Kick-off: household floor robot with emptying station

Two appliance brands want a robot that vacuums and mops, and a station that charges it and empties its dust without bags. Their customers complain about buying bags and about emptying a small box after every run. Plan for 100,000 sets a year. Both brands reopen the price every year, so aim for a factory cost of 105 euros a set.

The robot works in furnished homes with hair, pets and stairs, and finds its way in dark rooms too.
- It passes under furniture with 110 mm of clearance, and its body is at most 340 mm across.
- It carries 300 ml of dust and 200 ml of water.
- Suction is at least 8 kPa at the fan.
- It cleans for two hours on the quiet setting and recharges within eight.
- It crosses door strips 8 mm high.

The station stands against a wall.
- It is at most 220 mm wide, 240 mm deep without the loose cord, and 420 mm high.
- It holds at least four full loads from the robot.
- The owner empties it without tools or touching the dust, and can clear a blockage with a screwdriver.
- It runs on 230 V, draws no more than 620 W and has a two-pin CEE 7/17 plug, so there is no earth.

Together they weigh no more than 6 kg. IEC 60335-1 and 60335-2-2 apply.

We are a moulder of small appliances. Our presses take no piece longer than 380 mm. Assembly is by hand, and reopening a finished robot costs more than we earn on it, so faults must show before it is closed.

---

The brief gives me two machines that meet at one face. I estimate the robot at 2.2 kg, or 2.5 kg with 0.3 kg of dust and water, so the floor carries about 25 N. The hard cases are a full box, a stalled wheel, hair, and mains voltage in a plastic housing without an earth.

**A round body with a heavy tail**

I make the robot round, with both drive wheels almost on its centre line, so that it turns where it stands. A square front would allow a longer brush. But at 306 mm wide its corners would lie 216 mm from the centre, and it could not turn in a gap that the round body leaves freely.

For dark rooms a camera is out, so I buy a tested lidar module. Its head looks out between 81 and 90 mm above the floor, and a fixed guard brings the robot to 98 mm. That fits under the furniture.

A lid in the top could also let the dust box out, but the leads to the rear sensors and charging plates cross there. I slide the box out at the rear, where its port can also face the station. The price is balance: 0.3 kg about 97 mm behind the axle gives 29 kg mm. The battery sits forward, and a steel bar of 35 x 20 x 36 mm (0.2 kg) stands 96.5 mm ahead of the axle and gives back 19 kg mm. With a full box and no mop holder I estimate the centre of mass only 6 mm ahead of the axle.

A caster carries the nose. Beside it, two skids 4 mm above the floor have front ramps that lift the nose on to a door strip before the roller meets it. The belly is at 10 mm.

The main brush hangs in a deck that pivots ahead of it and rests on the floor by its own weight. At the roller it follows the floor about 2 mm down and 5 mm up. A rigid deck would need the whole robot to follow the floor. The soft joint to the box is a small elastomer bellows.

**One motor and one cluster, three times**

The cost aim decides the drives. Both wheels and the roller use the same brushed can motor, the same 12-tooth pinion and the same 12/45 cluster. Brushless motors would last longer, but each would need a three-phase driver.

Three stages of 45/12 give 52.7:1 at the wheel. At the 1.5 A limit, 14.3 mN m x 52.7 x 0.92³ gives 0.58 N m, or 18 N at a 32.5 mm tyre. A tyre carries at most about 12 N, so it normally slips first. The last mesh sees 0.58 N m / 15.75 mm = 37 N. I make it 5.3 mm wide instead of 4; with a form factor of 0.3 the tooth stress is 37 / (5.3 x 0.7 x 0.3) = 33 MPa, about half of acetal's yield stress of 65 MPa. The axle gear in this mesh is nylon, which yields at about 45 MPa when moist, so the pair must still prove itself in repeated stalls.

The roller needs speed rather than torque. Two stages give 9.7:1, about 1,100 rpm and 0.16 N m at 2 A.

The bought fan has an impeller of 48 mm. At 50,000 rpm its rim runs at 126 m/s, so 1.2 x 126² is 19 kPa, of which a small blower recovers about half.

**Dust out of the robot, then out of the air**

The canister's cap is 162 mm across and the suction motor 76 mm. Side by side they make 238 mm, too wide for the station; one behind the other they leave no depth for walls and a docking face. So the motor lies under the canister.

Dirt enters through a soft lip, runs along a straight duct of 25 x 28 mm in the floor and climbs a riser. A bend at floor level is where a sock will stick, so most of the duct's floor is a clear cover on four screws, reached from below.

A filter alone would clog within a few loads. I let the air swirl round the canister first, then pass a steel mesh. Its 480 holes of 2.4 mm square have 2,765 mm² against 380 mm² at the inlet, so the air slows sevenfold. Six small cyclones and a pleated filter follow. Under the skirt the canister holds π x 73.5² x 99 mm, less the inner cone: 1.6 litres. It lifts out by its handle, and a latch drops the bottom door over the bin.

Without an earth, distance and barriers must protect the user. Mains wires stay behind a bulkhead, and inner walls stand behind the side seams. The two low-voltage leads that pass the bulkhead are sheathed. The housing is flame-retardant ABS. The suction motor takes 600 W. Charging at 20 W, with the supply's own losses, would bring the station over 620 W, so the station board switches the studs off while the motor runs. Two sprung studs 108 mm apart charge the robot at 20 V.

**Moulded pieces and late surprises**

At this volume nearly everything is injection moulded, mostly in ABS with 2 mm walls and 0.6 degrees of draft. Windows and notches have flared edges where the mould halves can shut on each other, which saves slides. The canister tube is polycarbonate, cluster gears and the latch are acetal, and hubs are nylon. Tyres and seals are pressed from EPDM; flat foam seals are die cut. The longest piece, the station's tower, is 343 mm.

Because a closed robot must not be reopened, I build it from modules that can be tested on the bench: wheel arms, roller drive, fan and lidar. Most modules have a plug of their own on the main board, and leads have slack where arms and deck move. The chassis takes counterweight, caster, deck, wheels, fan, bumper and board. The upper shell, already fitted with lidar and sensors, is screwed on from below, and its leads are plugged through windows that the top panels then hide. Battery, roller, side brush and box go in last, and the owner or a repairer reaches them without opening the shell.

In the station, the sole takes duct, docking face, supply, motor, cradle, liner and pipes before the tower closes it from behind.

**Check against the brief**

- Height under furniture: met, 98 mm. Body: met, 306 mm, side bristles apart.
- Dust: missed; the room holds about 310 ml gross, so 300 ml would cover the inlet. Water: to be tested; 4,390 mm² x 47.5 mm is 208 ml before draft and lid, so 200 ml means full to the brim. The box must grow into the height and width that the brief leaves free, and its inlet, now 12 mm above the box's floor, must rise together with the deck's outlet, until both loads fit with the inlet clear. The balance, the deck's room under the lidar and the places of the rear cliff sensors must then be worked out anew.
- Suction: to be tested; the blower is rated at 10 kPa.
- Two quiet hours: to be tested. The 37 Wh pack allows 18.7 W on average. At full suction the fan's 45 W alone empties it in 50 minutes. The shares of drives, lidar and board must be worked out first; if they leave the fan too little, the pack must grow.
- Recharge: to be tested; 2.6 Ah at 0.6 A takes 4.3 hours plus the taper.
- Door strips of 8 mm: to be tested. The nose has its ramps, but the roller cover hangs 3 mm above the floor and the mop holder behind it is as low, so a square front edge on either would butt against the strip. Three ramps on the cover and two on the holder start 9 mm up. The cover's sink to just over 8 mm when the deck hangs, and slots in the chassis let them rise with it. The holder's stand beside the tyres, ahead of the water gutter, and reach down to 1.5 mm to shield the edge of the cloth.
- Dark rooms: lidar needs no light; mapping is to be tested.
- Hair, that of pets included: to be tested; a skirt covers the roller's idle bearing.
- Stairs: to be tested. Three cliff sensors watch the front and sides. With none at the rear, reversing would rely on the map, so two more stand beside the box, 93 mm behind the axle, and look down through openings in the mop holder and its cloth.
- Station: met at 190 mm wide, 211 mm deep from contact tips to cord bushing, and 372 mm high.
- Four loads: met, 1.6 litres against 1.2.
- Emptying without tools and clearing the floor duct with a screwdriver: met. Whether hair drops off the mesh untouched: to be tested.
- Mass: met as drawn, 5.4 kg against 6; the larger box and any added battery cells or counterweight must stay within the 0.6 kg left.
- Supply and plug: met by the ratings of the bought parts. Power: not yet shown; with the studs off, the supply takes about 2 W for beacon, sensor and relay, which makes 602 W with the motor. That leaves only 3% for the motor's tolerance, so its maker must guarantee at most 618 W, or a smaller motor must go in. Both standards: to be tested.
- Piece length: met, 343 mm. Faults before closing: served by the bench-tested modules; the test plan is still to be proved.
- Cost: not costed, so the 105 euros stay open until pieces, bought parts and assembly are priced. The shared motor and gears, the brushed drives and the openings moulded without slides serve it.

The weakest point is the 6 mm of balance with a full box. Before release the parts must be weighed, and the counterweight and the wheels' acceleration set so that the nose stays down. The mop also has no lift, so the owner must unclip it before the robot cleans rugs. I must ask both brands whether they want that; if not, the holder needs a lift.

To the buyer: the model that follows doesn't yet have the larger box. This holds up the robot's release, and the station's as well, because the larger box shifts the charging plates and rear receivers, which the station's studs and beacon must follow.

design.py (build123d, millimetres) builds the pieces and their assembly, and ends with product, the parts list, where each made piece names the folder of its shop programs. Its other words: bodies: what moves as one, the first standing still; joins: how the copies of a body hold; joints: a tree, each at 0 in the pose drawn; stops: copies that meet at the end of a range; couples: gears, screws, belts and cables; followers: pushed along until they touch; springs: their two ends; cables: drawn only; order: each copy with the way it comes from, and how far; show: about six seconds of the product at work; bends: pressed aside as the other moves; limbs: a latch, tab or flap that bends as part of its piece; yearly: how many are made in a year; spec: the ratings, loads, sizes and flows of such a product; drives: what moves each axis; tools: tool points with their payload. Part 1 of 5:

FILE: design.py
"""Lidar robot vacuum and mop, at its bagless emptying station. The robot looks toward -y; +x is its left."""
import math
from functools import cache

from build123d import *


# Mouldings and screws
WALL, RIB, DRAFT, PLAY = 2, 1.6, 0.6, 0.2
COVE = WALL / 2  # radius in the inside corners between walls
SHUT = 4  # lean of the edges along which the halves of a mould shut on each other
GATE_SINK = 0.7  # room for a gate's scar beside a face that runs
BIG, SMALL = 2.9, 2.2  # thread-forming screws
PILOT = 0.82  # pilot hole as a share of the screw
PRESS, KNURL = 0.08, 0.03  # interference in mouldings: of bushes and shafts, and of pins below their knurl
BOND = 0.05  # room for glue
BARB, HOOK_T, HOOK_W = 0.6, 1.4, 8  # snap hooks
CLIP = 0.8  # barb of the hooks that a pull undoes; its back slopes at 45 degrees
CLIP_TAPER = 3  # their edges lean, since the mould shuts along them
STUD_D, STUD_BARB = 2, 0.6  # pull-through studs of the rubber flaps and lip
SIDES = (1, -1)

# Robot body
RUB_R, BODY_R, BELLY_R, DISH_R = 153, 151.5, 138, 147
BELLY_Z, FLOOR_Z, RIM_Z = 10, 12, 18.8
SHOULDER_Z, PLATE_Z, DECK_Z, TOP_Z = 72, 76.5, 79, 98
CEILING_Z = PLATE_Z - WALL
SPLIT_Y = 3  # where the rear wall starts
SKIRT_R, SKIRT_Z, LEDGE_Z = 140.5, 21.4, 71  # wall behind the bumper
PANEL_R, PANEL_FRONT_R, BEVEL_W, BEVEL_H = 147.5, 135, 7, 1.6
TONGUE_R, TONGUE_Y, GROOVE_Y = 46, 28, -88  # U-shaped centre panel and the groove round it
PANEL_HOOKS = [(118, 60, 0), (112, -56, 0), (-118, 60, 180), (-112, -56, 180), (0, 128, 90)]  # x, y, way of the barb
CENTRE_HOOKS = [(38, -112, 0), (30, 42, 0), (-38, -112, 180), (-30, 42, 180)]
HOOK_DROP = 6.5
SHELL_GATE = (0, 45)  # under the centre panel
KEY_Y, KEY_W, KEY_D, KEY_R, KEY_TRAVEL = -99, 23, 16, 6, 0.25
KEY_FLOAT = 0.3  # room for the flange above, and below beyond the switch's travel
KEY_Z = (PLATE_Z - 1.6, PLATE_Z - KEY_FLOAT)
KEY_X, LAMP_AT = KEY_W / 2 + 0.15, (0, KEY_Y + 15)
LIGHT_PIPE = (1.6, 18)  # from the board's lamp up to the centre panel
VENT_Y, VENT_Z, VENT_PITCH, VENT_H, VENTS = (26, 72), 29, 4.2, 2, 9
SHELL_SCREWS = [(s * x, y) for x, y in ((40, -124), (138, 14), (86, 109)) for s in SIDES]
SHELL_SEAT_Z, WELL_R = 48, 5.3
PLUG_WINDOWS = [(24, 50, -67, -54), (-50, -26, -67, -54), (-14, 14, -124, -111.6)]  # under the panels: the shell's leads are plugged through these

# Bumper
BUMPER_END_Y, BUMPER_TRAVEL, LIP_R, LIP_Z = -2, 4, 141, 77
RUB_Z, RUB_END_Y = (19, 23, 30), -6
RECESS, BEZEL, PANE = (55, 33, 68, 7), (42, 35, 67, 7), (34, 38, 65, 4)  # half width, bottom, top, corner
RECESS_DEPTH = 2.2
PANE_GATE = (PANE[0] - 1.4, (PANE[1] + PANE[2]) / 2)  # on the back of the pane's rim
GUIDE_W, GUIDE_END_Y = 17, -112  # tongues that ride on the front screw wells
END_GUIDE, END_REST_Y = (137.5, -60, BUMPER_END_Y), -16  # inner edge, root and tip of the tongue at each end; its rest
RIM_RELIEF = 0.5  # the chassis rim lies this much lower under the bumper
BUMP_SPRING_X, BUMP_SPRING_Z, BUMP_SPRING_Y = 62, 26, (-133, -118)
SWITCH, SWITCH_PINS, LEAF_TIP = (12.8, 6.5, 5.8), 6.5, (6, 9.4)  # subminiature microswitch with a leaf lever
LEAF_PIVOT, LEAF_Z, LEAF_SWING = (5.4, 4.4), (1.3, 4.5), 20  # the leaf is hinged in the case and sprung by the plunger
BUMP_SWITCH = (101, -73)  # on the wheel covers, far outside the guides, where a hit from the side swings the bumper most
PUSHER_X, PUSHER_H, PUSHER_NOTCH = BUMP_SWITCH[0] + LEAF_TIP[0], (1, 7), 11  # ribs that press the leaves: place, height over the cover, width of their way through the skirt

# Lidar and its guard
LIDAR_Y, TURRET_R, TURRET_SLOT, TURRET_POSTS = -14, 33.2, (81, 90), 5
TRAY_R, TRAY_Z = 45, 72  # sunk seat of the guard
GUARD_SCREWS = [(39.5, a) for a in (90, 205, 335)]  # radius, angle
LIDAR_SCREWS = [(41, a) for a in (45, 135, 225, 315)]
LIDAR_SEAT_Z, LIDAR_HEAD_R, LIDAR_MOTOR_X = 64, 29, -48

# Gearing, the same first cluster in both wheel arms and the roller drive
MODULE, SHIFT, BACKLASH, ROOT_R = 0.7, 0.3, 0.06, 0.25
PINION_TEETH, WHEEL_TEETH, ROLLER_TEETH = 12, 45, 31
STAGE = MODULE * (PINION_TEETH + WHEEL_TEETH) / 2
LAST_STAGE = MODULE * (PINION_TEETH + ROLLER_TEETH) / 2
FACE, AXLE_FACE, TIER = 4, 5.3, 4.5  # tooth width, that of a wheel's last stage, step from one mesh to the next
TIER_Z = [WALL + 0.5 + k * TIER for k in range(3)]
WEB_GATE, WEB_GATE_R = (7, 0), 1.5  # a large wheel's gate lies on its web; the room round it
PIN_D, AXLE_D, AXLE_FLAT, BUSH_D, BUSH_L = 2, 4, 1.5, 7, 3
MOTOR_R, MOTOR_L, MOTOR_HOLES = 12.2, 31, 8.5  # can motor, size 370

# Wheel modules
WHEEL_R, WHEEL_W, HUB_R, TREADS = 32.5, 17, 28, 24
AXLE_Y, ARM_X, ARM_L, ARM_R, ARM_W = 4, 88, 3 * STAGE, 19.5, 19
PIVOT_Y, HUB_Z = AXLE_Y - ARM_L, ARM_W + 1
ARM_DROP, SLEEVE_R, STUB_R = 27, 14.3, 5
AXLE_Z, HUB_SEAT = 1.2, 2.5  # the axle's inner end; the hub's seat starts this far inside its rim
ARM_SCREWS = [(-12, 0), (ARM_L + 22.5, 0)]
HORN, HORN_T, SPRING_RISE, SPRING_L = (-9, -3), 3, 29, 83
WELL_X, WELL_Y = (85, 111, 129), (-78, -39, 41)
ROOF_Z = (55.5, 68.5)
COVER_SCREWS = [(78, -74.3), (117.5, -64), (120, 48)]
FINGER, LEAF_STROKE = (27.3, 8.5), 3.2  # height and width of the finger beside the horn; how far a switch's leaf is pressed, which trips at 2
FINGER_Y = PIVOT_Y + HORN[1] * math.cos(math.radians(ARM_DROP)) + FINGER[0] * math.sin(math.radians(ARM_DROP))  # with the wheel down
DROP_SWITCH = (ARM_X + FINGER[1] - 2 + LEAF_TIP[0], FINGER_Y + LEAF_TIP[1] - LEAF_STROKE, ROOF_Z[0])

# Caster
CASTER_Y, TRAIL, CASTER_R, CASTER_W = -106, -5, 10, 16
FORK_R, CASTER_ROOF_Z, STEM_D, STEM_Z = 17.5, 30, 4, (22, 42)
SKID_X, SKID_W, SKID_Y, SKID_Z = 25, 8, (-134, -114, -98, -85), 4  # ramps beside the caster lift the nose on to a sill

# Brush deck
ROLLER_Y, ROLLER_R, CORE_R, SQUARE, VANES = 19, 19, 7, 8, 6
ROLLER_X, DECK_X = (-75, 60), (-82, 67)
SQUARE_X, SQUARE_PLAY, CROWN, ROLLER_TILT = (64.1, 66.5, 68.3), 0.3, 10, 13  # the square bears in the middle of its socket and is crowned, so that the roller tilts out from below
ROLLER_PIN, HAIR_SKIRT = (-80.5, 14), (5.5, 2.5)  # end and length of the idle end's steel pin; inner radius and length of the skirt over its bush
ARCH_R, DECK_FOOT_Z = 22.3, 5
DECK_PIVOT, DECK_ARM_Z, DECK_REST_Y = (-30, 30.3), 21, -9
DECK_SAG, DECK_FLOAT = 2.5, 5.9  # the deck lies on the floor by its own weight, and follows it this far down and up
DECK_HOLE = (83.5, -7.5, 46.9)  # half width, front, rear
RAMP_TOP = 9  # the ramps of the roller cover and mop holder start above a sill of 8
COVER_RAMPS, RAMP_W, RAMP_SLOT_Y = (-72, -14, 44), 10, -13.6  # places and width of the cover's; front of the slots in which they rise with the deck
MOUTH = (-18, 46, 26, 43)  # air way from the deck into the box
HOOD_Z, DECK_STOP = MOUTH[3] + 3, (12, 37)  # top of the deck's hood; rib of the shell that ends its float
DRIVE_L, DRIVE_SLOPE, DRIVE_W = STAGE + LAST_STAGE, 45, 14
DRIVE_SCREWS, DRIVE_PADS = [(6, -19), (24, 23)], (0.3, 0.4)  # the pads make up for the draft of the deck
LATCH_X, LATCH_Z = (-58, 56), 17

# Side brush
BRUSH_AT, BRUSH_TURN, BRUSH_HUB_R, BRUSH_ARM_R, BRUSH_REACH = (-88, -92), 180, 13, 38, 84
BRUSH_POST, BRUSH_MOTOR_AT = 5, (-64, -96)
BRUSH_SCREWS = [(-76, -109), (-63, -77)]

# Battery, board, sensors
PACK, PACK_Y, PACK_ROOF_Z = (70, 37, 37), -60, 53  # four 18650 cells, two by two
POCKET = (47.5, -56)  # room beside the pack for its plug: outer side, rear end
HATCH, HATCH_SCREWS, HATCH_SEAT_Z = (50, 21.5), [(s * 43, PACK_Y + s * 13) for s in SIDES], 14.5
WEIGHT, WEIGHT_AT, WEIGHT_Z = (35, 20, 36), (47.5, -92.5), (HATCH_SEAT_Z + WALL, 30)  # steel bar that balances a full box: size, place, its seat and the rim of its pocket
WEIGHT_SCREWS, WEIGHT_THREAD, WEIGHT_PLAY = [(WEIGHT_AT[0] + s * 10, WEIGHT_AT[1]) for s in SIDES], (2.5, 5), 0.3  # its screws, M2.5 and its depth, room in the pocket
BOARD_X, BOARD_Y, BOARD_Z, BOARD_T = 80, (-120, -52), 58, 1.6
BOARD_SCREWS = [(s * x, y) for x, y in ((29, -70), (17, -108), (70, -74)) for s in SIDES]
PLUGS = {
    "battery": (42, -68), "charge": (28.5, -57), "rear eyes": (40.5, -57), "box": (53, -57), "roller": (64.5, -57), "lidar": (-35.5, -57.2), "wet": (-53, -57),
    "fan": (67.5, -86.5), "side brush": (-66, -84), "front eyes": (0, -116), "front": (31, -115),
    "left rear cliff": (57, -67), "right rear cliff": (-57, -67),
    **{f"{side} {name}": (s * 76, y) for s, side in zip(SIDES, ("left", "right")) for name, y in (("wheel", -62), ("drop", -82), ("cliff", -92))},
}
CLIFF, CLIFF_AT = (14, 6, 8), [(0, -131.5, 0), (117, -50, 90), (-117, -50, 90), (86.2, 96.8, 0), (-86.2, 96.8, 0)]
CLIFF_VIEW = (14, 8)  # openings under the rear two, in the mop holder and its cloth
HALL, HALL_AT = (8, 3, 7), [(49.5, 50.1, 0), (-100, 77, 0)]
RIM_SEAT_Z, RIM_SCREW_R, PLATE_ANGLE, RECEIVER_ANGLE, PLATE_W, PLATE_T = 66.5, 141, 21, 7, 16, 0.5
EYE_X, EYE_Y, EYE_SEAT_Z, RECEIVER_SEAT_Z, POD_W, POD_T = 22, -128.5, 52, 69, 9, 1
SPEAKER_AT, GRILLE = (80, -92), [(2.4, 4), (6.4, 10)]  # rings of sound holes: radius, count
PUMP_AT, PUMP_SCREW, NOZZLES = (-87, 72), (-96, 51), [(s * 36, 50.2) for s in SIDES]
HOSE_D, SOCKET_Z = 2.6, (BELLY_Z + 1, FLOOR_Z + 2)  # water hose; floor and mouth of the socket that grips it over each nozzle
FAN_X, FAN_AT, FAN_R, FAN_SEAL_R = (79.5, 106.5), (74, 42), 28, (13, 19)
FAN_BACK_X, FAN_STAY = FAN_X[1] - 7, (10, 7)  # back of the volute; length of the shell's rib behind it, and how far down the volute it reaches
FAN_SCREWS, FOOT_SEAT_Z = [(115, 58), (115, 71)], 20

# Dust and water box, mop
BOX_X, BOX_Y, BOX_Z, LID_Z = 76, (54.3, 147.5), (FLOOR_Z, 61.5), 63.5
BAY_X, BAY_Y, BAY_TOP_Z = BOX_X - 0.3, 54, 64  # at the floor, where the drafted box leaves 0.2 a side
BAY_WALL, BAY_END_Y, BAY_ROOF_T = 2.4, 112, 1.5
BAY_SCREWS, BAY_SEAT_Z = [(66, 100), (-66, 100), (0, 62)], 68.5
TANK_X, FILTER_X, FILTER_Y, FILTER_Z = -21, (59, 71), (57, 127), (14, 58)
GRIP_X, GRIP_Y, GRIP_R, GRIP_Z = 44, 149, 9, 50  # hollows for finger and thumb
PORT_Z, PORT = 31, (18, 8)  # emptying port: height, half width and half height
FILL_AT, FILL_R, VALVE_AT = (-50, 95), 7, (-62, 19)
CATCH_W, CATCH_Y, CATCH_H, CATCH_SWING = 14, (112, 151), 2, 4
MOP_R, MOP_Y, MOP_EAR, MOP_Z = 142, 48, (86, 40), (0, 3)
CLOTH_T = 4  # free; the robot's weight squeezes it into the room under the holder
GUTTER, DRIPS, DRIP_PITCH = (116, 8, 7.5), 8, 30  # half length, width and top of the gutter under the nozzles; its holes into the cloth
MOP_SLOTS = (74, 94)
MOP_HOOKS, MOP_CATCH_Z = [(92, 88, 0), (-92, 88, 180)], FLOOR_Z - 0.05
MOP_TONGUE = 15  # each hook stands on a tongue of the plate
MOP_RAMP_X, MOP_RAMP_FOOT = (91, 104), 1.5  # sides of the ramps, behind the arm and inward of the tyre; their foot shields the cloth's edge

# Station housing, in the robot's frame as docked
DOCK_GAP = 45
FACE_Y, BACK_Y, STATION_X, STATION_Z = 155, 345, 95, 345
FEET_Z, SOLE_Z, BASE_Z, CRADLE_Z, CORNER_R = 2, 4.5, 90, 101, 22
CHEEK_Y, CREASE_Y, SEAM_Z, SKIN = 208, 280, 118, 2.3
NICHE_R, CAN_Y = 84, 230
STUD_X, STUD_Z, STUD_BOSS_Y, STUD_TRAVEL = 54, 69, 147, 3
DOCK_BOARD_Y, DOCK_BOARD, DOCK_SCREW_X = 166, (66, 52, 86), 38
BEAM_X, BEAM_Z, BEAM_SLIT, BEAM_W = 15, 64, 1.2, 7  # the outer beams end at BEAM_X, just inside the robot's rear receivers; slit of the middle one; width of the outer openings
BEACON, BEACON_T = (-25, 25, BEAM_Z - 3.5, BEAM_Z + 5.5), 1.2  # their window
BEACON_GATE = (11, BEAM_Z + 1)  # on the window's back, between two beams
LINER_SCREWS = [(s * 17, z) for z in (135, 300) for s in SIDES]
LINER_SEAT_Y, SPRUE_Z = 326, 200
EDGE_Y, EDGE_TOP_Z = (CHEEK_Y + WALL, CHEEK_Y + 5), 304  # border strip of the liner: floor and mouth of the groove that takes each cheek's edge; its top
LINER_FEET, LINER_FOOT_Z = [(s * 78.5, 218) for s in SIDES], (87.7, 90.1)  # clamped between sole and cradle
SIDE_WALL_X, SIDE_WALL_Y, SIDE_WALL_Z = (85.9, 88.6), (226, 296), 86  # inner wall behind the slanted seam: its faces, its end at top and foot, its top
CRADLE_SCREWS, CRADLE_SEAT_Z = [(-68, 186), (46, 184), (2, 260)], 74
LUG_X, LUG_Z = 69, 12  # the tower's screws into the sole
BASE_SCREWS, BASE_SEAT_Z = [(s * 46, 165) for s in SIDES], 7.5  # from below
FEET = [(s * x, y) for x, y in ((60, 170), (66, 322)) for s in SIDES]
PIPE_X, PIPE_Y, PIPE_R = 44, 324, 16
INLET_R, OUTLET_R = (11, 13.6), (10, 13)  # bore and outside of the two seals
INLET_Z, OUTLET_Z, DUCT_Z, PLENUM_Z = 256, 325, 48, (30, 72)
DUCT_START, DUCT_R, DUCT_FLOOR_Z, PLINTH_R = (2, 179), 12.5, 18, 18.3  # a straight air way of 25 x 28, level with the port's sill
TRAP_Y, TRAP_SCREW_Y, TRAP_SCREW_OUT, TRAP_Z = 218, (222, 290), 19.5, (12.1, 14.1, 15.5)  # clean-out cover: its start, its screws, its flange and the seat of its seal
VAC_Z, VAC_Y, VAC_R, VAC_TAIL_R = 50, (198, 296), 38, 12  # 600 W suction motor
CUP_SCREWS = [(-PIPE_X + s * 26, 311) for s in SIDES]
SUPPLY_SCREWS, RELAY_SCREWS, UNIT_SEAT_Z = [(64, 219), (64, 275)], [(75, 290), (75, 326)], 12
CORD_AT, EXHAUST = (-12, 20), (-22, 22, 44, 96)
CORD_D, CORD_HOLE = 6.4, (11.1, 10)  # cord 2 x 0.75; hole and flats of its bushing
FUSE_AT, FUSE = (79, 279), (11, 36)  # fuse holder
PASS_X, PASS_Z = 62, 54  # where the low-voltage leads pass the bulkhead
SEATED_AT = (20, 190)  # canister sensor

# Canister
TUBE_R, TUBE_Z, CAP_R, CAP_Z, HANDLE_Z = (75.5, 78), (107.3, 313), 81.2, (307, 357), 372
BEAD_R, BEAD_Y, BEAD_Z = 80.4, 75.5, (303.3, 306.7)  # rim of the tube under the cap; it runs out at the rear
PRONG_X, PRONG_R, PRONG_Z = (12, 20), (78.7, 80.5), (303.5, 306.3, 312)  # the cap drops over two prongs of the liner, which clock it and hold it against the seals
CROWN_R, CROWN_H, GRIP_PANEL, GRIP_PITCH, HANDLE_FLARE = 54, 3, (42, 10), 4, 27  # raised middle of the dish; ribbed panel of the handle; its half width at the rim
DISH_FLOOR_Z, HANDLE_W, HANDLE_X, HANDLE_SCREW_X = 340, 30, (41, 49, 78), 61
BUTTON_Z, BUTTON_R = 327, 10.5
BUTTON_PLATE, BUTTON_TRAVEL = (-75.8, 349.5), 2.55  # middle and top of its plate; pressed home, this meets the dish and its leg the vortex plate
DOOR_R, DOOR_Z, HINGE = 77.6, (103, 112), (CAN_Y + 79.8, 114)
HINGE_X, HINGE_PIN_L = (7.5, 7.8, 11.3), 22  # end of the tube's lug and sides of the door's, which pass between the liner's prongs; their pin
ROCKER_W, ROCKER_Z, ROCKER_Y, ROCKER_PIVOT, ROCKER_SPRING_Z = 21, (104, 146), 145, (150.8, 122), 137
HEEL_X, HEEL_Z = 4, (113.5, 114.7)  # rib behind the latch: half width, underside and top
SEPARATOR_Z, SEPARATOR_R = (248, 258, 276, 288, 297), 52
MESH_R, MESH_Z, MESH_T, MESH_HOLES, MESH_HOLE = 37, (213, 250), 0.3, (60, 8), 2.4
SCOOP_Z = (244, 239.5)  # underside of the scoop at the drum and at the wall
FLARE_R, FLARE_Z = 64.5, (204, 215)
CYCLONES, CYCLONE_AT, CYCLONE_R, VORTEX_Z = 6, 23.5, 10.5, 290

ACROSS = {"x": Plane.YZ, "y": Plane.XZ, "z": Plane.XY}
FAR = 400


# Sketches and features that the pieces share
def disc(r, x=0, y=0):
    with BuildSketch() as s:
        with Locations((x, y)):
            Circle(r)
    return s.sketch


def ring(r0, r1, x=0, y=0):
    return disc(r1, x, y) - disc(r0, x, y)


def rect(x0, x1, y0, y1, r=0):
    with BuildSketch() as s:
        with Locations(((x0 + x1) / 2, (y0 + y1) / 2)):
            Rectangle(abs(x1 - x0), abs(y1 - y0))
        if r:
            fillet(s.vertices(), r)
    return s.sketch


def poly(points, r=0):
    """A polygon with corners of radius r; a third number gives one corner its own radius."""
    area = sum(a[0] * b[1] - a[1] * b[0] for a, b in zip(points, [*points[1:], points[0]]))
    with BuildSketch() as s:
        Polygon(*[p[:2] for p in points[:: 1 if area > 0 else -1]], align=None)
        for p in points:
            if radius := (p[2] if len(p) > 2 else r):
                fillet(s.vertices().sort_by_distance((*p[:2], 0))[0], radius)
    return s.sketch


def slot(a, b, r):
    with BuildSketch() as s:
        SlotCenterPoint(((a[0] + b[0]) / 2, (a[1] + b[1]) / 2), b, 2 * r)
    return s.sketch


def both(half):
    """The left half of an outline, with its mirror image."""
    return [*half, *[(-p[0], *p[1:]) for p in half[::-1]]]


def polar(r, angle, x=0, y=0):
    return x + r * math.cos(math.radians(angle)), y + r * math.sin(math.radians(angle))


def lean(height, angle=DRAFT):
    return abs(height) * math.tan(math.radians(angle))


def prism(sketch, a, b, draft=DRAFT, axis="z"):
    """The sketch extruded from level a to level b, narrowing by the draft."""
    way = -1 if axis == "y" else 1
    plane = ACROSS[axis].offset(way * a)
    run = plane.z_dir * way * (b - a)
    solids = [Solid.extrude(plane * face, run) for face in sketch.faces()]
    if draft:
        root = Plane(plane.origin, z_dir=run.normalized())
        solids = [s.draft([f for f in s.faces() if abs(f.normal_at().dot(plane.z_dir)) < 0.01], root, draft) for s in solids]
    return Part() + solids


def turned(profile, x=0, y=0):
    """A profile of (radius, z) revolved about an upright axis."""
    with BuildPart() as p:
        revolve(Plane.XZ * poly(profile).face(), Axis.Z)
    return Pos(x, y) * Rot(0, 0, 100) * p.part


def level_edges(solid, level, axis):
    return [e for e in solid.edges() if all(abs(getattr(e @ t, axis.upper()) - level) < 1e-4 for t in (0, 0.5, 1))]


def blunt(sketch, a, b, draft=DRAFT, axis="z", r=COVE):
    """A prism whose end at level b is rounded: the room in a cup."""
    solid = prism(sketch, a, b, draft, axis)
    return solid.fillet(r, level_edges(solid, b, axis))


def footed(sketch, a, b, draft=DRAFT, axis="z", r=COVE):
    """A prism whose root at level a runs out in a fillet: a wall or boss on a floor."""
    floor = prism(rect(-FAR, FAR, -FAR, FAR), a, a - math.copysign(1, b - a), 0, axis)
    solid = floor + prism(sketch, a, b, draft, axis)
    return solid.fillet(r, [e for e in level_edges(solid, a, axis) if e.length < 2 * FAR - 1]) - floor


def eased(sketch, r):
    """The outline with its corners rounded."""
    return Sketch() + Face(sketch.face().outer_wire().offset_2d(-r).offset_2d(r))


def pad(*sizes, **words):
    add(prism(*sizes, **words))


def cut(*sizes, **words):
    add(prism(*sizes, **words), mode=Mode.SUBTRACT)


def remove(solid):
    add(solid, mode=Mode.SUBTRACT)


def keep(solid):
    add(solid, mode=Mode.INTERSECT)


def bore(d, x, y, a, b, axis="z"):
    cut(disc(d / 2, x, y), a, b, 0, axis)


def discs(r, places):
    return Sketch() + [disc(r, *at) for at in places]


def bores(d, places, a, b, axis="z"):
    cut(discs(d / 2, places), a, b, 0, axis)


def posts(places, root, top, screw=BIG, axis="z", cove=0.0):
    """Bosses with pilot holes for thread-forming screws."""
    way, plan = math.copysign(1, top - root), discs(screw + lean(top - root), places)
    add(footed(plan, root, top, axis=axis, r=cove) if cove else prism(plan, root - way * 0.5, top, axis=axis))
    cut(discs(PILOT * screw / 2, places), top, top - way * min(abs(top - root) + 0.5, 8 * screw), axis=axis)


def wells(places, outside, seat, screw=BIG, axis="z", floor=None):
    """Sunk tubes that take screw heads down to the bosses of the next piece; given the floor's level, they run out on it in a fillet."""
    way, r = math.copysign(1, seat - outside), screw + 0.3 + lean(seat - outside)
    add(footed(discs(r + RIB, places), floor, seat, axis=axis) if floor else prism(discs(r + RIB, places), outside + way * 0.5, seat, axis=axis))
    cut(discs(r, places), outside, seat - way * WALL, axis=axis)
    bores(screw + 0.3, places, outside, seat, axis)


def hook(x, y, turn, root, catch, barb=BARB, ramp=0.0, taper=DRAFT):
    """A snap hook whose barb points along turn and bears at level catch."""
    way, back = math.copysign(1, catch - root), lean(catch - root)
    crest = catch + way * ramp
    outline = poly([(-back, root), (0, catch), (barb, crest), (barb, crest + way * 0.5), (-0.3, crest + way * 2.5), (-HOOK_T, crest + way * 2.5), (-HOOK_T - 2 * back, root)])
    return Pos(x, y) * Rot(0, 0, turn) * (prism(outline, -HOOK_W, HOOK_W, 0, "y") & prism(rect(-5, 5, -HOOK_W / 2, HOOK_W / 2), root, crest + way * 3, taper))


def stud(x, y, root, grip):
    """A rubber stud that is pulled through a wall until its barb opens behind it."""
    r, z = STUD_D / 2, root + grip
    return turned([(0, root), (r, root), (r, z), (r + STUD_BARB, z), (r + STUD_BARB, z + 0.3), (r - 0.3, z + 1.4), (0, z + 1.4)], x, y)


def hook_window(x, y, turn):
    return Pos(x, y) * Rot(0, 0, turn) * rect(-HOOK_T - 1.2, 0.1, -HOOK_W / 2 - 0.3, HOOK_W / 2 + 0.3)


def patches(size, places, grow=0.0):
    return Sketch() + [Pos(x, y) * Rot(0, 0, turn) * rect(-size[0] / 2 - grow, size[0] / 2 + grow, -size[1] / 2 - grow, size[1] / 2 + grow) for x, y, turn in places]


def sockets(size, places, root, top):
    """Collars that locate sensor modules."""
    pad(patches(size, places, RIB) - patches(size, places, BOND), root, top, 0)


def switch_pins(x, y, z):
    pad(discs(1 - BOND, [(x + s * SWITCH_PINS / 2, y) for s in SIDES]), z, z + 3, 0)


def pair(places):
    """Places on the left, with their mirror images on the right."""
    return [(s * x, y) for x, y in places for s in SIDES]


def twin(sketch):
    return sketch + sketch.mirror(Plane.YZ)


def teeth(count, shift):
    """Involute spur teeth of 20 degrees with rounded roots, the first on +x."""
    pitch, angle, step = MODULE * count / 2, math.radians(20), 360 / count
    base, root, tip = pitch * math.cos(angle), pitch - MODULE * (1.25 - shift), pitch + MODULE * (0.9 + shift)
    involute = lambda a: math.tan(a) - a
    thick = MODULE * (math.pi / 2 + 2 * shift * math.tan(angle)) - BACKLASH
    half = lambda r: math.degrees(thick / (2 * pitch) + involute(angle) - involute(math.acos(min(base / r, 1))))
    foot, spread, sag = root + ROOT_R, math.degrees(ROOT_R / root), 1 - math.sqrt(0.5)
    start, edges = max(base, foot), []
    for at in (k * step for k in range(count)):
        for way in SIDES:
            edges.append(Edge.make_three_point_arc(*[polar(root + up * ROOT_R, at + way * (half(foot) + out * spread)) for up, out in ((0, 1), (sag, sag), (1, 0))]))
            if start > foot:
                edges.append(Edge.make_line(polar(foot, at + way * half(foot)), polar(start, at + way * half(start))))
            edges.append(Edge.make_three_point_arc(*[polar(r, at + way * half(r)) for r in (start, (start + tip) / 2, tip)]))
        edges.append(Edge.make_line(polar(tip, at - half(tip)), polar(tip, at + half(tip))))
        edges.append(Edge.make_line(polar(root, at + half(foot) + spread), polar(root, at + step - half(foot) - spread)))
    return Sketch() + Face(Wire.combine(edges)[0])


def d_section(grow=0.0):
    return disc(AXLE_D / 2 + grow) & rect(-AXLE_D, AXLE_D, -AXLE_D, AXLE_FLAT + grow)


def flatted(d, across):
    return disc(d / 2) & rect(-d, d, -across / 2, across / 2)


def diamond(across):
    return Rot(0, 0, 45) * rect(-across / 2, across / 2, -across / 2, across / 2)


# Robot: chassis and covers
def wheel_well(inset=0.0):
    (x0, x1, x2), (y0, y1, y2) = WELL_X, WELL_Y
    return poly([(x0 + inset, y0 + inset), (x1 - inset, y0 + inset), (x1 - inset, y1 + inset, 0), (x2 - inset, y1 + inset), (x2 - inset, y2 - inset), (x0 + inset, y2 - inset)], 4 - inset)


def saddles(over=0.5):
    """Bearings of a wheel arm's sleeve and stub, half in the chassis and half in the wheel cover."""
    return prism(disc(SLEEVE_R + PLAY, PIVOT_Y, WHEEL_R), WELL_X[0] - over, ARM_X, 0, "x") + prism(disc(STUB_R + PLAY, PIVOT_Y, WHEEL_R), ARM_X + ARM_W, WELL_X[1] + over, 0, "x")


def saddle_cores():
    """The saddles, run out of the well's walls to leaning ends."""
    return saddles(2) & prism(rect(WELL_X[0] - 1.3, WELL_X[1] + 0.5, -FAR, FAR), WHEEL_R, ROOF_Z[0], SHUT)


def chassis_skin():
    return turned([(0, BELLY_Z), (BELLY_R, BELLY_Z), (DISH_R, RIM_Z - 1), (DISH_R, TOP_Z), (0, TOP_Z)])


def notch(a, b, z, top):
    """A drafted notch that is open at the top."""
    return poly([(a, z), (b, z), (b + lean(top - z, 1), top), (a - lean(top - z, 1), top)])


def bay_walls():
    with BuildPart() as p:
        add(footed(rect(-BAY_X - BAY_WALL, BAY_X + BAY_WALL, BAY_Y - BAY_WALL, BAY_END_Y), FLOOR_Z, BAY_TOP_Z - 0.1))
        bay = prism(rect(-BAY_X, BAY_X, BAY_Y, FAR), FLOOR_Z, BAY_TOP_Z, -DRAFT)
        remove(bay.fillet(0.7, level_edges(bay, BAY_Y, "y")))  # clear of the box's front; the square corners at the sides guide it
        cut(Sketch() + [rect(x - w, x + w, 0, BAY_Y - BAY_WALL) for x, w in ((HALL_AT[0][0], HALL[0] / 2 + 1), *[(x, 1.2) for x, _ in NOZZLES])], FLOOR_Z, FLOOR_Z + 2 * COVE, -DRAFT)  # no fillet at the box sensor and the nozzles
        cut(notch(MOUTH[0] - 1.5, MOUTH[1] + 1.5, MOUTH[2] - 1.5, TOP_Z), BAY_Y - 3, BAY_Y + 1, 0, "y")
        cut(notch(VALVE_AT[0] - 4, VALVE_AT[0] + 4, VALVE_AT[1] - 4, TOP_Z), BAY_Y - 3, BAY_Y + 1, 0, "y")
        cut(notch(BAY_Y - 3, FAN_AT[0] + FAN_SEAL_R[1] + 0.5, FAN_AT[1] - FAN_SEAL_R[1] - 0.5, TOP_Z), BAY_X - 0.01, BAY_X + 3, 0, "x")
    return p.part


def well_walls():
    """The left wheel well, with its saddles, the deck's pivot notch and the bosses of its cover."""
    with BuildPart() as p:
        add(footed(wheel_well(), FLOOR_Z, WHEEL_R))
        cut(wheel_well(WALL), FLOOR_Z, WHEEL_R, -DRAFT)
        remove(saddles())
        cut(notch(DECK_PIVOT[0] - 2.1, DECK_PIVOT[0] + 2.1, DECK_PIVOT[1] - 2.1, TOP_Z), WELL_X[0] - 1, ARM_X, 0, "x")
        posts(COVER_SCREWS, FLOOR_Z, WHEEL_R, cove=COVE)
    return p.part


def bumper_seats():
    """On the left: the rest of the bumper's tongue and the seat of its spring."""
    x, y = SHELL_SCREWS[0]
    with BuildPart() as p:
        pad(rect(x - 8, x + 8, y - 1, y + 1) - disc(WELL_R - 1, x, y), FLOOR_Z, RUB_Z[0] + 0.05)
        x, y = BUMP_SPRING_X, BUMP_SPRING_Y[1] - lean(BUMP_SPRING_Z - FLOOR_Z)
        pad(rect(x - 5.2, x + 5.2, y - 3, y + 2.2) - rect(x - 3.4, x + 3.4, y - 3, y), FLOOR_Z, BUMP_SPRING_Z + 4)
    return p.part


def skid(x, inset=0.0):
    """A skid's outside, or with an inset the hollow in it."""
    (a, b, c, d), half, top = SKID_Y, SKID_W / 2 - inset, BELLY_Z + inset
    side = poly([(a + 5 * inset, top), (b - inset, SKID_Z + inset), (c, SKID_Z + inset), (d, top)])
    return (prism if inset else footed)(rect(x - half, x + half, a - 1, d + 1), top, SKID_Z - 1) & prism(side, -FAR, FAR, 0, "x")


def battery_well(grow):
    x, y = PACK[0] / 2 + 1 + grow, PACK[1] / 2 + 1 + grow
    return poly([(-x, PACK_Y - y), (POCKET[0] + grow, PACK_Y - y), (POCKET[0] + grow, POCKET[1] + grow), (x, POCKET[1] + grow, 0), (x, PACK_Y + y), (-x, PACK_Y + y)], 3 + grow)


def weight_outline(grow=0.0, r=0.0):
    (x, y), (w, d, _) = WEIGHT_AT, WEIGHT
    return rect(x - w / 2 - grow, x + w / 2 + grow, y - d / 2 - grow, y + d / 2 + grow, r)


def make_chassis():
    with BuildPart() as p:
        add(turned([(0, BELLY_Z), (BELLY_R, BELLY_Z), (DISH_R, RIM_Z - 1), (DISH_R, RIM_Z), (DISH_R - WALL, RIM_Z), (BELLY_R - 0.8, FLOOR_Z, WALL), (0, FLOOR_Z)]))
        cut(rect(-BAY_X, BAY_X, BAY_Y, FAR), FLOOR_Z, TOP_Z, -1)  # bay for the box, open to the rear
        cut(rect(-FAR, FAR, -FAR, SPLIT_Y - 1), RIM_Z - RIM_RELIEF, TOP_Z, 0)
        pad(twin(rect(END_GUIDE[0] + 1, DISH_R - WALL, END_REST_Y - 1, END_REST_Y + 1)), FLOOR_Z, RIM_Z)  # the bumper's ends rest here
        wells(SHELL_SCREWS, BELLY_Z, SHELL_SEAT_Z)
        sockets(CLIFF, CLIFF_AT, FLOOR_Z, FLOOR_Z + 3)
        pad(ring(SPEAKER_D / 2 + BOND, SPEAKER_D / 2 + RIB, *SPEAKER_AT), FLOOR_Z, FLOOR_Z + 3, 0)
        bore(SPEAKER_D - 2 * SPEAKER_RIM, *SPEAKER_AT, FLOOR_Z - 1, FLOOR_Z)  # room for the cone
        keep(chassis_skin())
        add([skid(s * SKID_X) for s in SIDES])
        remove([skid(s * SKID_X, WALL) for s in SIDES])
        # Sprung catch of the box
        y = BOX_Y[1] - 0.3
        cut(rect(-CATCH_W / 2 - 1.5, CATCH_W / 2 + 1.5, CATCH_Y[0], FAR), BELLY_Z, FLOOR_Z, 0)
        pad(poly([(CATCH_Y[0], BELLY_Z), (CATCH_Y[1], BELLY_Z), (CATCH_Y[1], FLOOR_Z), (y + 0.8, FLOOR_Z + CATCH_H), (y, FLOOR_Z + CATCH_H), (y, FLOOR_Z), (CATCH_Y[0], FLOOR_Z)]), -CATCH_W / 2, CATCH_W / 2, 0, "x")
        # Pocket of the counterweight
        add(footed(weight_outline(WEIGHT_PLAY + RIB, RIB) - weight_outline(WEIGHT_PLAY), FLOOR_Z, WEIGHT_Z[1]))
        wells(WEIGHT_SCREWS, BELLY_Z, WEIGHT_Z[0], WEIGHT_THREAD[0])
        # Battery well and caster well, open below
        add(footed(rect(-HATCH[0] - WALL, HATCH[0] + WALL, PACK_Y - HATCH[1] - WALL, PACK_Y + HATCH[1] + WALL, 6), FLOOR_Z, HATCH_SEAT_Z + WALL))
        add(footed(battery_well(WALL), HATCH_SEAT_Z + WALL, PACK_ROOF_Z))
        add(footed(disc(FORK_R + 1 + WALL, 0, CASTER_Y), FLOOR_Z, CASTER_ROOF_Z + WALL))
        add(footed(disc(STEM_D / 2 + WALL, 0, CASTER_Y), CASTER_ROOF_Z + WALL, STEM_Z[1] - PLAY))
        remove(blunt(rect(-HATCH[0], HATCH[0], PACK_Y - HATCH[1], PACK_Y + HATCH[1], 4), BELLY_Z, HATCH_SEAT_Z))
        remove(blunt(battery_well(0), FLOOR_Z, PACK_ROOF_Z - WALL, r=0.6))  # clear of the pack's ends
        x, y = PLUGS["battery"]
        cut(rect(x - 6, x + 4.8, y - 7, y + 7, 1), PACK_ROOF_Z - WALL, PACK_ROOF_Z, 0)  # the board's battery socket looks into the well
        remove(blunt(disc(FORK_R + 1, 0, CASTER_Y), BELLY_Z, CASTER_ROOF_Z))
        bore(STEM_D + PLAY, 0, CASTER_Y, CASTER_ROOF_Z, TOP_Z)
        pad(discs(SMALL + 0.1, HATCH_SCREWS), HATCH_SEAT_Z + WALL, HATCH_SEAT_Z + 7)
        bores(PILOT * SMALL, HATCH_SCREWS, HATCH_SEAT_Z, HATCH_SEAT_Z + 7)
        posts(BOARD_SCREWS[:2], PACK_ROOF_Z, BOARD_Z, SMALL)
        posts(BOARD_SCREWS[2:4], CASTER_ROOF_Z + WALL, BOARD_Z, SMALL)
        posts(BOARD_SCREWS[4:], FLOOR_Z, BOARD_Z, SMALL, cove=COVE)
        posts([*BRUSH_SCREWS, *FAN_SCREWS, PUMP_SCREW], FLOOR_Z, FOOT_SEAT_Z, SMALL, cove=COVE)
        sockets(HALL, HALL_AT, FLOOR_Z, FLOOR_Z + 3)
        pad(discs(HOSE_D / 2 + 1.2, NOZZLES), FLOOR_Z, SOCKET_Z[1])
        pad(discs(1.5, NOZZLES), BELLY_Z, GUTTER[2] + 0.5)  # spouts over the mop's gutter
        bores(1.2, NOZZLES, GUTTER[2], SOCKET_Z[0])
        bores(HOSE_D - 0.2, NOZZLES, *SOCKET_Z)
        rest = DECK_ARM_Z - lean(DECK_REST_Y - DECK_PIVOT[0], DECK_SAG)
        pad(Sketch() + [rect(x, x + 2.6, DECK_REST_Y - 2, DECK_REST_Y) for x in DECK_ARMS], FLOOR_Z, rest)  # the deck hangs on these when the robot is lifted
        left = well_walls() + bumper_seats()
        add([bay_walls(), left, left.mirror(Plane.YZ)])
        # Openings in the floor: wheels, deck, side brush, cliff sensors, speaker, mop hooks
        openings = twin(wheel_well(WALL) & rect(0, FAR, PIVOT_Y - 8, FAR)) + rect(-DECK_HOLE[0], DECK_HOLE[0], *DECK_HOLE[1:], 2) + disc(7, *BRUSH_AT)
        openings += [rect(x - RAMP_W / 2 - 1, x + RAMP_W / 2 + 1, RAMP_SLOT_Y, DECK_HOLE[1] + 3) for x in COVER_RAMPS]
        openings += [patches(CLIFF, CLIFF_AT, -1), discs(1.3, [polar(r, 360 * k / n, *SPEAKER_AT) for r, n in GRILLE for k in range(n)]), *[hook_window(*at) for at in MOP_HOOKS]]
        cut(openings, BELLY_Z, FLOOR_Z, 0)
    return p.part


def shell_skin(inset=0.0):
    """The upper shell's outside, or with an inset the room in it."""
    r, top, low, cove = BODY_R - inset, PLATE_Z - inset, RIM_Z - inset, COVE if inset else 0
    rear = turned([(0, low), (r, low), (r - lean(SHOULDER_Z - low), SHOULDER_Z - inset / 2), (PANEL_R + 0.3 - inset / 2, top, cove), (0, top)])
    rear &= prism(rect(-FAR, FAR, SPLIT_Y + inset, FAR), low, top)
    r, step, low = SKIRT_R - inset, PANEL_FRONT_R - inset, SKIRT_Z - inset
    return rear + turned([(0, low), (r, low), (r - lean(LEDGE_Z - low), LEDGE_Z - inset, cove), (step, LEDGE_Z - inset, COVE + inset), (step - 0.1, top, cove), (0, top)])


def vent_slots(side):
    rows = [slot((VENT_Y[0], VENT_Z + k * VENT_PITCH), (VENT_Y[1], VENT_Z + k * VENT_PITCH), VENT_H / 2 + 0.2) for k in range(VENTS)]
    return prism(Sketch() + rows, side * 160, side * 126, axis="x")


def bay_opening():
    return prism(rect(-BOX_X - 1, BOX_X + 1, 100, BODY_R + 10), RIM_Z - 1, BAY_TOP_Z)


def shell_notches():
    """Notches in the front skirt for the sensors and the bumper's springs and pushers, and above the bay for the charging plates and receivers."""
    flared = lambda plan, top, foot: prism(plan, top, foot, -SHUT)
    front = [flared(rect(-30.5, 30.5, -SKIRT_R - 1, -133), 62, RIM_Z), flared(twin(rect(BUMP_SPRING_X - 7, BUMP_SPRING_X + 7, -132, -112)), BUMP_SPRING_Z + 7, RIM_Z)]
    way = Rot(0, 0, math.degrees(math.asin(PUSHER_X / (SKIRT_R - WALL / 2)))) * rect(-PUSHER_NOTCH / 2, PUSHER_NOTCH / 2, -SKIRT_R - 1, -SKIRT_R + 2 * WALL)
    front.append(flared(twin(way), ROOF_Z[0] + PUSHER_H[1] + 1, RIM_Z))
    rear = [twin(Rot(0, 0, angle) * rect(-width / 2 - 0.2, width / 2 + 0.2, 146, BODY_R + 1)) for angle, width in ((PLATE_ANGLE, PLATE_W), (RECEIVER_ANGLE, POD_W))]
    return front + [flared(plan, SHOULDER_Z + 0.2, BAY_TOP_Z - 1) for plan in rear]


def rim_screws(angle):
    return [polar(RIM_SCREW_R, 90 + s * angle) for s in SIDES]


def make_upper_shell():
    guard, lidar = ([polar(*at, 0, LIDAR_Y) for at in places] for places in (GUARD_SCREWS, LIDAR_SCREWS))
    with BuildPart() as p:
        add(shell_skin())
        remove(shell_skin(WALL))
        cut(rect(-SKIRT_R, SKIRT_R, 0, SPLIT_Y + 3) & disc(SKIRT_R - WALL), RIM_Z - 1, SKIRT_Z, 0)
        remove([bay_opening(), *shell_notches()])
        posts(rim_screws(PLATE_ANGLE), CEILING_Z, RIM_SEAT_Z, SMALL)
        posts(rim_screws(RECEIVER_ANGLE), CEILING_Z, RECEIVER_SEAT_Z, SMALL)
        posts(BAY_SCREWS, CEILING_Z, BAY_SEAT_Z, SMALL)
        posts([(x, EYE_Y) for x in (-EYE_X, 0, EYE_X)], CEILING_Z, EYE_SEAT_Z, SMALL)
        pad(twin(rect(EYE_X - 2.6, EYE_X + 2.6, EYE_Y - 3.7, EYE_Y)), CEILING_Z, LEDGE_Z - WALL)  # ties the outer two to the wall
        posts(SHELL_SCREWS, CEILING_Z, SHELL_SEAT_Z)
        # Seat of the lidar and its guard
        add(footed(disc(TRAY_R + WALL, 0, LIDAR_Y), CEILING_Z, TRAY_Z - WALL))
        remove(blunt(disc(TRAY_R, 0, LIDAR_Y), PLATE_Z, TRAY_Z, r=0.4))  # clear of the guard's flange
        bore(2 * LIDAR_HEAD_R + 4, 0, LIDAR_Y, TRAY_Z - WALL, TRAY_Z)
        pad(discs(SMALL + 0.1, guard), TRAY_Z - WALL, LIDAR_SEAT_Z + 1)
        bores(PILOT * SMALL, guard, TRAY_Z, LIDAR_SEAT_Z + 1)
        posts(lidar, TRAY_Z - WALL, LIDAR_SEAT_Z, SMALL)
        # Seat of the keys, catches of the panels' hooks, vents
        pad(rect(-KEY_W - 4, KEY_W + 4, KEY_Y - KEY_D / 2 - 4, KEY_Y + KEY_D / 2 + 4, KEY_R + 2), CEILING_Z, CEILING_Z - 1.5, 0)
        cut(rect(-KEY_W - 1.5 - GATE_SINK, KEY_W + 1.5 + GATE_SINK, KEY_Y - KEY_D / 2 - 1.6, KEY_Y + KEY_D / 2 + 1.6, KEY_R + 1.4), PLATE_Z, KEY_Z[0] - KEY_TRAVEL - KEY_FLOAT, 0)
        bores(3.4, pair([(KEY_X, KEY_Y)]) + [LAMP_AT], PLATE_Z, CEILING_Z - 1.5)
        hooks = PANEL_HOOKS + CENTRE_HOOKS
        pad(Sketch() + [Pos(x, y) * Rot(0, 0, turn) * rect(0.1, 0.1 + RIB, -HOOK_W / 2, HOOK_W / 2) for x, y, turn in hooks], CEILING_Z, PLATE_Z - HOOK_DROP + 0.1)
        cut(Sketch() + [hook_window(*at) for at in hooks] + [rect(*window, 2) for window in PLUG_WINDOWS], CEILING_Z, PLATE_Z, 0)
        remove([vent_slots(s) for s in SIDES])
        # Rib that holds the fan against its seal, with a lead-in
        x, y, z = FAN_BACK_X + BOND, FAN_AT[0], FAN_AT[1] + FAN_R - FAN_STAY[1]
        pad(rect(x, x + FAN_STAY[0], y - WALL / 2, y + WALL / 2), CEILING_Z, z)
        cut(poly([(x, z), (x + 1.5, z), (x, z + 3)]), y - WALL, y + WALL, 0, "y")
        (x, y), (pivot_y, pivot_z) = DECK_STOP, DECK_PIVOT
        pad(rect(x - 5, x + 5, y - 1.2, y + 1.2), CEILING_Z, pivot_z + (HOOD_Z - pivot_z) / math.cos(math.radians(DECK_FLOAT)) + lean(y + 1 - pivot_y, DECK_FLOAT))
    return p.part


def make_bay_roof():
    """Guides the box, and carries the leads that cross its bay"""
    x, y = BAY_X + BAY_WALL, BAY_Y - BAY_WALL
    with BuildPart() as p:
        pad(rect(-x, x, y, FAR) & disc(BODY_R - WALL - 0.8), BAY_TOP_Z, BAY_TOP_Z + BAY_ROOF_T, 0)
        pad(rect(MOUTH[0] - 1, MOUTH[1] + 1, y + 0.2, y + 1.8), BAY_TOP_Z, MOUTH[3] + 7)  # shuts the notch above the boot
        wells(BAY_SCREWS, BAY_TOP_Z, BAY_SEAT_Z, SMALL)
        bores(2 * SMALL + 1.5, rim_screws(PLATE_ANGLE), BAY_TOP_Z, BAY_SEAT_Z)  # room for the screws of the charging plates
    return p.part


def panel_blank():
    edge = lambda r, w: turned([(0, PLATE_Z), (r, PLATE_Z), (r, DECK_Z - BEVEL_H), (r - w, DECK_Z), (0, DECK_Z)])
    rear = edge(PANEL_R, 1.5) & prism(poly(both([(120, -18), (LIP_R - 1, SPLIT_Y + 0.6), (160, SPLIT_Y + 0.6), (160, 160)])), PLATE_Z, DECK_Z, 0)
    return edge(PANEL_FRONT_R, BEVEL_W) + rear


def tongue(grow, front=-FAR):
    return slot((0, front), (0, TONGUE_Y), TONGUE_R + grow)


def make_top_panel():
    with BuildPart() as p:
        add(panel_blank())
        cut(tongue(0.4), PLATE_Z, DECK_Z, 0)
        groove = prism(tongue(BEVEL_W + 0.4), DECK_Z, DECK_Z - 1.3, 45)
        remove(groove & prism(poly(both([(TONGUE_R - 1, GROOVE_Y - 8), (TONGUE_R + 10, GROOVE_Y + 6), (TONGUE_R + 10, 100)])), PLATE_Z, DECK_Z + 1, 0))
        for at in PANEL_HOOKS:
            add(hook(*at, PLATE_Z, PLATE_Z - HOOK_DROP))
    return p.part


def make_centre_panel():
    with BuildPart() as p:
        add(panel_blank())
        keep(prism(tongue(0), PLATE_Z, DECK_Z, 0))
        bore(2 * (TURRET_R + 2.1), 0, LIDAR_Y, PLATE_Z, DECK_Z)
        cut(rect(-KEY_W - 0.45, KEY_W + 0.45, KEY_Y - KEY_D / 2 - 0.3, KEY_Y + KEY_D / 2 + 0.3, KEY_R + 0.3), PLATE_Z, DECK_Z, 0)
        bore(LIGHT_PIPE[0] - PRESS, *LAMP_AT, PLATE_Z, DECK_Z)
        cut(disc(5, *SHELL_GATE), PLATE_Z, PLATE_Z + GATE_SINK, 45)  # clears the shell's gate
        for at in CENTRE_HOOKS:
            add(hook(*at, PLATE_Z, PLATE_Z - HOOK_DROP))
    return p.part

TACT_H = 5  # 6 x 6 tact switch


def make_key():
    outline = lambda g: poly([(-KEY_W / 2 - min(g, 0), -KEY_D / 2 - g, 0), (KEY_W / 2 + g, -KEY_D / 2 - g), (KEY_W / 2 + g, KEY_D / 2 + g), (-KEY_W / 2 - min(g, 0), KEY_D / 2 + g, 0)], KEY_R + g)
    with BuildPart() as p:
        pad(outline(1.4), *KEY_Z, 0)
        pad(outline(0), KEY_Z[1], DECK_Z, 0)
        cut(outline(-RIB), KEY_Z[0], DECK_Z - RIB, 0)
        pad(disc(1.5), DECK_Z - RIB, BOARD_Z + BOARD_T + TACT_H)
    return p.part


def make_turret_guard():
    r, (z0, z1) = TURRET_R, TURRET_SLOT
    with BuildPart() as p:
        add(turned([(r - RIB, z1), (r, z1), (r - 0.1, TOP_Z - 1, 0), (r - 1, TOP_Z), (0, TOP_Z), (0, TOP_Z - RIB), (r - RIB - 0.1, TOP_Z - RIB, RIB / 2)]))
        add(turned([(r + 0.6, TRAY_Z), (TRAY_R - 0.5, TRAY_Z), (TRAY_R - 0.5, TRAY_Z + WALL), (r + 1.9, TRAY_Z + WALL, RIB / 2), (r + 1.8, z0 - 0.4), (r + 1.4, z0), (r + 0.5, z0)]))
        with PolarLocations(0, TURRET_POSTS):
            pad(poly([(r + 0.6, z0 - 3), (r + 1.3, z0), (r - 0.1, z1 + 0.2), (r - RIB + 0.1, z1 + 0.2), (r - 0.7, z0 - 1)]), -1.6, 1.6, 0, "y")
        for at in GUARD_SCREWS:
            bore(SMALL + 0.3, *polar(*at), TRAY_Z, TRAY_Z + WALL)
    return p.part


def front_patch(size, r0, r1, draft, grow=0.0):
    """A rounded rectangle on the bumper's nose, between two radii."""
    x, z0, z1, corner = size
    outline = rect(-x - grow, x + grow, z0 - grow, z1 + grow, corner + grow)
    return prism(outline, -RUB_R - 1, -130, draft, "y") & prism(ring(r0, r1), 0, TOP_Z, 0)


def guide_slots():
    return prism(Sketch() + [slot((x, y - BUMPER_TRAVEL), (x, y), WELL_R) for x, y in SHELL_SCREWS[:2]], RUB_Z[0] - 0.3, RUB_Z[0] + 2.6, 0)


def make_bumper():
    r, (z0, z1, z2) = BODY_R, RUB_Z
    with BuildPart() as p:
        add(turned([(r - 4.5, z0 + 0.1), (r - 2, z0 + 0.3), (r, z1), (r, SHOULDER_Z), (LIP_R + 1.5, LIP_Z), (LIP_R, LIP_Z + 0.1), (LIP_R, LIP_Z - 1.7), (r - WALL, SHOULDER_Z - 1.2, COVE), (r - WALL, z1 + 0.6), (r - 3.2, z0 + 2), (r - 4.5, z0 + 1.9)]))
        add(turned([(r - 1.8, z0 + 0.8), (RUB_R, z1), (RUB_R, z2 - 1), (r - 0.5, z2 + 0.3)]) & prism(rect(-r + 0.2, r - 0.2, 0, TOP_Z), RUB_END_Y, -FAR, axis="y"))
        cut(rect(-FAR, FAR, BUMPER_END_Y, FAR), 0, TOP_Z, 0)
        # Recess, bezel and window opening
        floor = r - RECESS_DEPTH
        add(front_patch(RECESS, floor - 1.9, r - 1, 1, 2))
        remove(front_patch(RECESS, floor, RUB_R + 1, 2))
        add(front_patch(BEZEL, floor - 0.5, r - 0.3, -2, -0.6))
        remove(front_patch(PANE, floor - 0.3, RUB_R + 1, 1))
        remove(front_patch(PANE, 140, RUB_R + 1, 1, -2))
        cut(disc(1.1, *PANE_GATE), -RUB_R, -140, 0, "y")  # a nick in the ledge clears the pane's gate
        for s in SIDES:
            x = s * SHELL_SCREWS[0][0]
            guide = prism(rect(x - GUIDE_W / 2, x + GUIDE_W / 2, z0 - 0.1, z0 + 2.3), -147, GUIDE_END_Y, axis="y")
            seat = prism(disc(3.6, s * BUMP_SPRING_X, BUMP_SPRING_Z), -142, BUMP_SPRING_Y[0], axis="y") + prism(disc(1.9, s * BUMP_SPRING_X, BUMP_SPRING_Z), BUMP_SPRING_Y[0], BUMP_SPRING_Y[0] + 3, axis="y")
            x, z, root = s * PUSHER_X, ROOF_Z[0], -math.sqrt(r**2 - PUSHER_X**2)
            pusher = prism(rect(x - RIB / 2, x + RIB / 2, z + PUSHER_H[0], z + PUSHER_H[1]), root, BUMP_SWITCH[1] - LEAF_TIP[1] + LEAF_STROKE - BUMPER_TRAVEL, axis="y")
            x, root, tip = END_GUIDE  # slides between the chassis and the shell's skirt
            end = prism(rect(s * x, s * r, z0 - 0.5, z0 + 2.55), root, tip, 0.5, "y") & turned([(0, 0), (r - 4.4, 0), (r - 4.4, z0 + 1), (r - 2.4, z0 + 1.2), (r - 1.2, z1), (0, z1)])
            add([end, *[part & prism(disc(r - 1.9), 0, TOP_Z, 0) for part in (guide, seat, pusher)]])
        remove(guide_slots())
    return p.part


def make_window():
    floor = BODY_R - RECESS_DEPTH - 0.3
    with BuildPart() as p:
        add(front_patch(PANE, floor, floor + 1.5, 1, -0.15))
    return p.part


def make_battery_hatch():
    with BuildPart() as p:
        pad(rect(-HATCH[0] + 0.3, HATCH[0] - 0.3, -HATCH[1] + 0.3, HATCH[1] - GATE_SINK, 4), BELLY_Z, FLOOR_Z, 0)  # the gate is on the rear edge
        wells([(x, y - PACK_Y) for x, y in HATCH_SCREWS], BELLY_Z, HATCH_SEAT_Z, SMALL)
        for s in SIDES:
            pad(rect(-28, 28, s * 9 - 0.6, s * 9 + 0.6), FLOOR_Z, PACK_ROOF_Z - WALL - PACK[2], 0)
    return p.part


def make_counterweight():
    (d, depth), z = WEIGHT_THREAD, WEIGHT_Z[0]
    with BuildPart() as p:
        pad(weight_outline(), z, z + WEIGHT[2], 0)
        bores(d, WEIGHT_SCREWS, z, z + depth)
    return p.part


def board_outline():
    return poly(both([(50, BOARD_Y[0]), (BOARD_X, BOARD_Y[0] + 20), (BOARD_X, BOARD_Y[1])]))


def make_main_board():
    with BuildPart() as p:
        pad(board_outline(), 0, BOARD_T, 0)
        for x, y in BOARD_SCREWS:
            bore(2.7, x, y, 0, BOARD_T)
    return p.part


PLATE_FOOT, PLATE_H = 14, 6  # charging plate: from its face to the foot's end; height of the face
PLATE_REACH = BODY_R - RIM_SCREW_R  # from the screw to the face


def make_charging_plate():
    t, y = PLATE_T, PLATE_REACH
    with BuildPart() as p:
        pad(poly([(y - PLATE_FOOT, 0), (y, 0, 2 * t), (y, PLATE_H), (y - t, PLATE_H), (y - t, t, t), (y - PLATE_FOOT, t)]), -PLATE_W / 2, PLATE_W / 2, 0, "x")
        bore(SMALL + 0.3, 0, 0, 0, t)
    return p.part


# Robot: wheel modules. An arm lies along its own x, from the motor at the pivot to the axle; its z points outward.
def arm_outline(inset=0.0):
    return slot((0, 0), (ARM_L, 0), ARM_R - inset)


def motor_seat():
    bore(6.5, 0, 0, 0, WALL)
    for s in SIDES:
        bore(2.8, 0, s * MOTOR_HOLES, 0, WALL)


def make_left_arm():
    top = ARM_W - WALL
    with BuildPart() as p:
        pad(arm_outline(), 0, top)
        remove(blunt(arm_outline(1.9), top, WALL))
        pad(poly([(HORN[0], 15), (HORN[1], 15), (HORN[1], SPRING_RISE + 3.5, 1), (HORN[0], SPRING_RISE + 3.5, 1)]) - disc(ARM_R - 1), 0, HORN_T, 0)
        bore(2, sum(HORN) / 2, SPRING_RISE, 0, HORN_T)  # eye for the spring
        pad(rect(HORN[1] - 3, HORN[1], ARM_R - 1.5, FINGER[0]), HORN_T, FINGER[1])  # trips the drop switch
        pad(ring(MOTOR_R + 0.25, SLEEVE_R), 0, -4.5)
        pad(ring(SLEEVE_R - 1, SLEEVE_R + 1.5), 0, -0.6, 0)
        motor_seat()
        for k in (1, 2):
            pad(disc(2.6, k * STAGE, 0), WALL, TIER_Z[k - 1] - PLAY)
            bore(PIN_D - KNURL, k * STAGE, 0, 0, top)
        pad(disc(BUSH_D / 2 + RIB, ARM_L, 0), WALL, 1 + BUSH_L, 0)
        bore(BUSH_D - PRESS, ARM_L, 0, 1, top)
        pad(slot((ARM_L + ARM_R + 1.5, 0), ARM_SCREWS[1], SMALL + 0.2), 0, top)
        posts(ARM_SCREWS, WALL, top, SMALL)
    return p.part


def make_right_arm():
    with BuildPart() as p:
        add(mirror(make_left_arm(), Plane.XZ, mode=Mode.PRIVATE))
    return p.part


def make_arm_lid():
    low = ARM_W - WALL
    with BuildPart() as p:
        pad(arm_outline(0.2) + slot((ARM_L, 0), ARM_SCREWS[1], SMALL + 0.6), low, ARM_W, 0)
        pad(arm_outline(2.15) - arm_outline(3.15) - rect(-FAR, -6, -FAR, FAR) - rect(ARM_L - 6, FAR, -FAR, FAR), low, low - 1, 0)  # locating lip
        pad(disc(STUB_R + 2), ARM_W, ARM_W + 1.7, 0)
        pad(disc(STUB_R), ARM_W, ARM_W + 4.4)
        cut(disc(STUB_R - WALL), low, ARM_W + 2.6)
        pad(disc(2.6, STAGE, 0), low, TIER_Z[1] + FACE + PLAY)
        for k in (1, 2):
            bore(PIN_D + 0.05, k * STAGE, 0, 0, ARM_W)
        pad(disc(BUSH_D / 2 + RIB, ARM_L, 0), ARM_W, low + BUSH_L + 1, 0)
        pad(disc(WEB_GATE[0] + WEB_GATE_R + RIB, ARM_L, 0), ARM_W, ARM_W + GATE_SINK, 0)
        cut(ring(WEB_GATE[0] - WEB_GATE_R, WEB_GATE[0] + WEB_GATE_R, ARM_L, 0), low, low + GATE_SINK, 0)  # clears the axle gear's gate
        bore(BUSH_D - PRESS, ARM_L, 0, low, low + BUSH_L)
        bore(AXLE_D + 0.6, ARM_L, 0, low, FAR)
        for x, y in ARM_SCREWS:
            bore(SMALL + 0.3, x, y, low, ARM_W)
    return p.part


def make_pinion():
    with BuildPart() as p:
        pad(teeth(PINION_TEETH, SHIFT), 0, FACE, 0)
        bore(PIN_D - 0.06, 0, 0, 0, FACE)
    return p.part


def gear_wheel(count, hub, face=FACE):
    pad(teeth(count, -SHIFT), 0, face, 0)
    cut(ring(hub, MODULE * count / 2 - 3), 0, face - WALL, 0)


def make_cluster_gear(face=FACE):
    with BuildPart() as p:
        gear_wheel(WHEEL_TEETH, 2.8)
        pad(disc(WEB_GATE_R, *WEB_GATE), FACE - WALL, GATE_SINK)
        pad(teeth(PINION_TEETH, SHIFT), FACE, TIER + face, 0)
        bore(PIN_D + 0.1, 0, 0, 0, TIER + face)
    return p.part
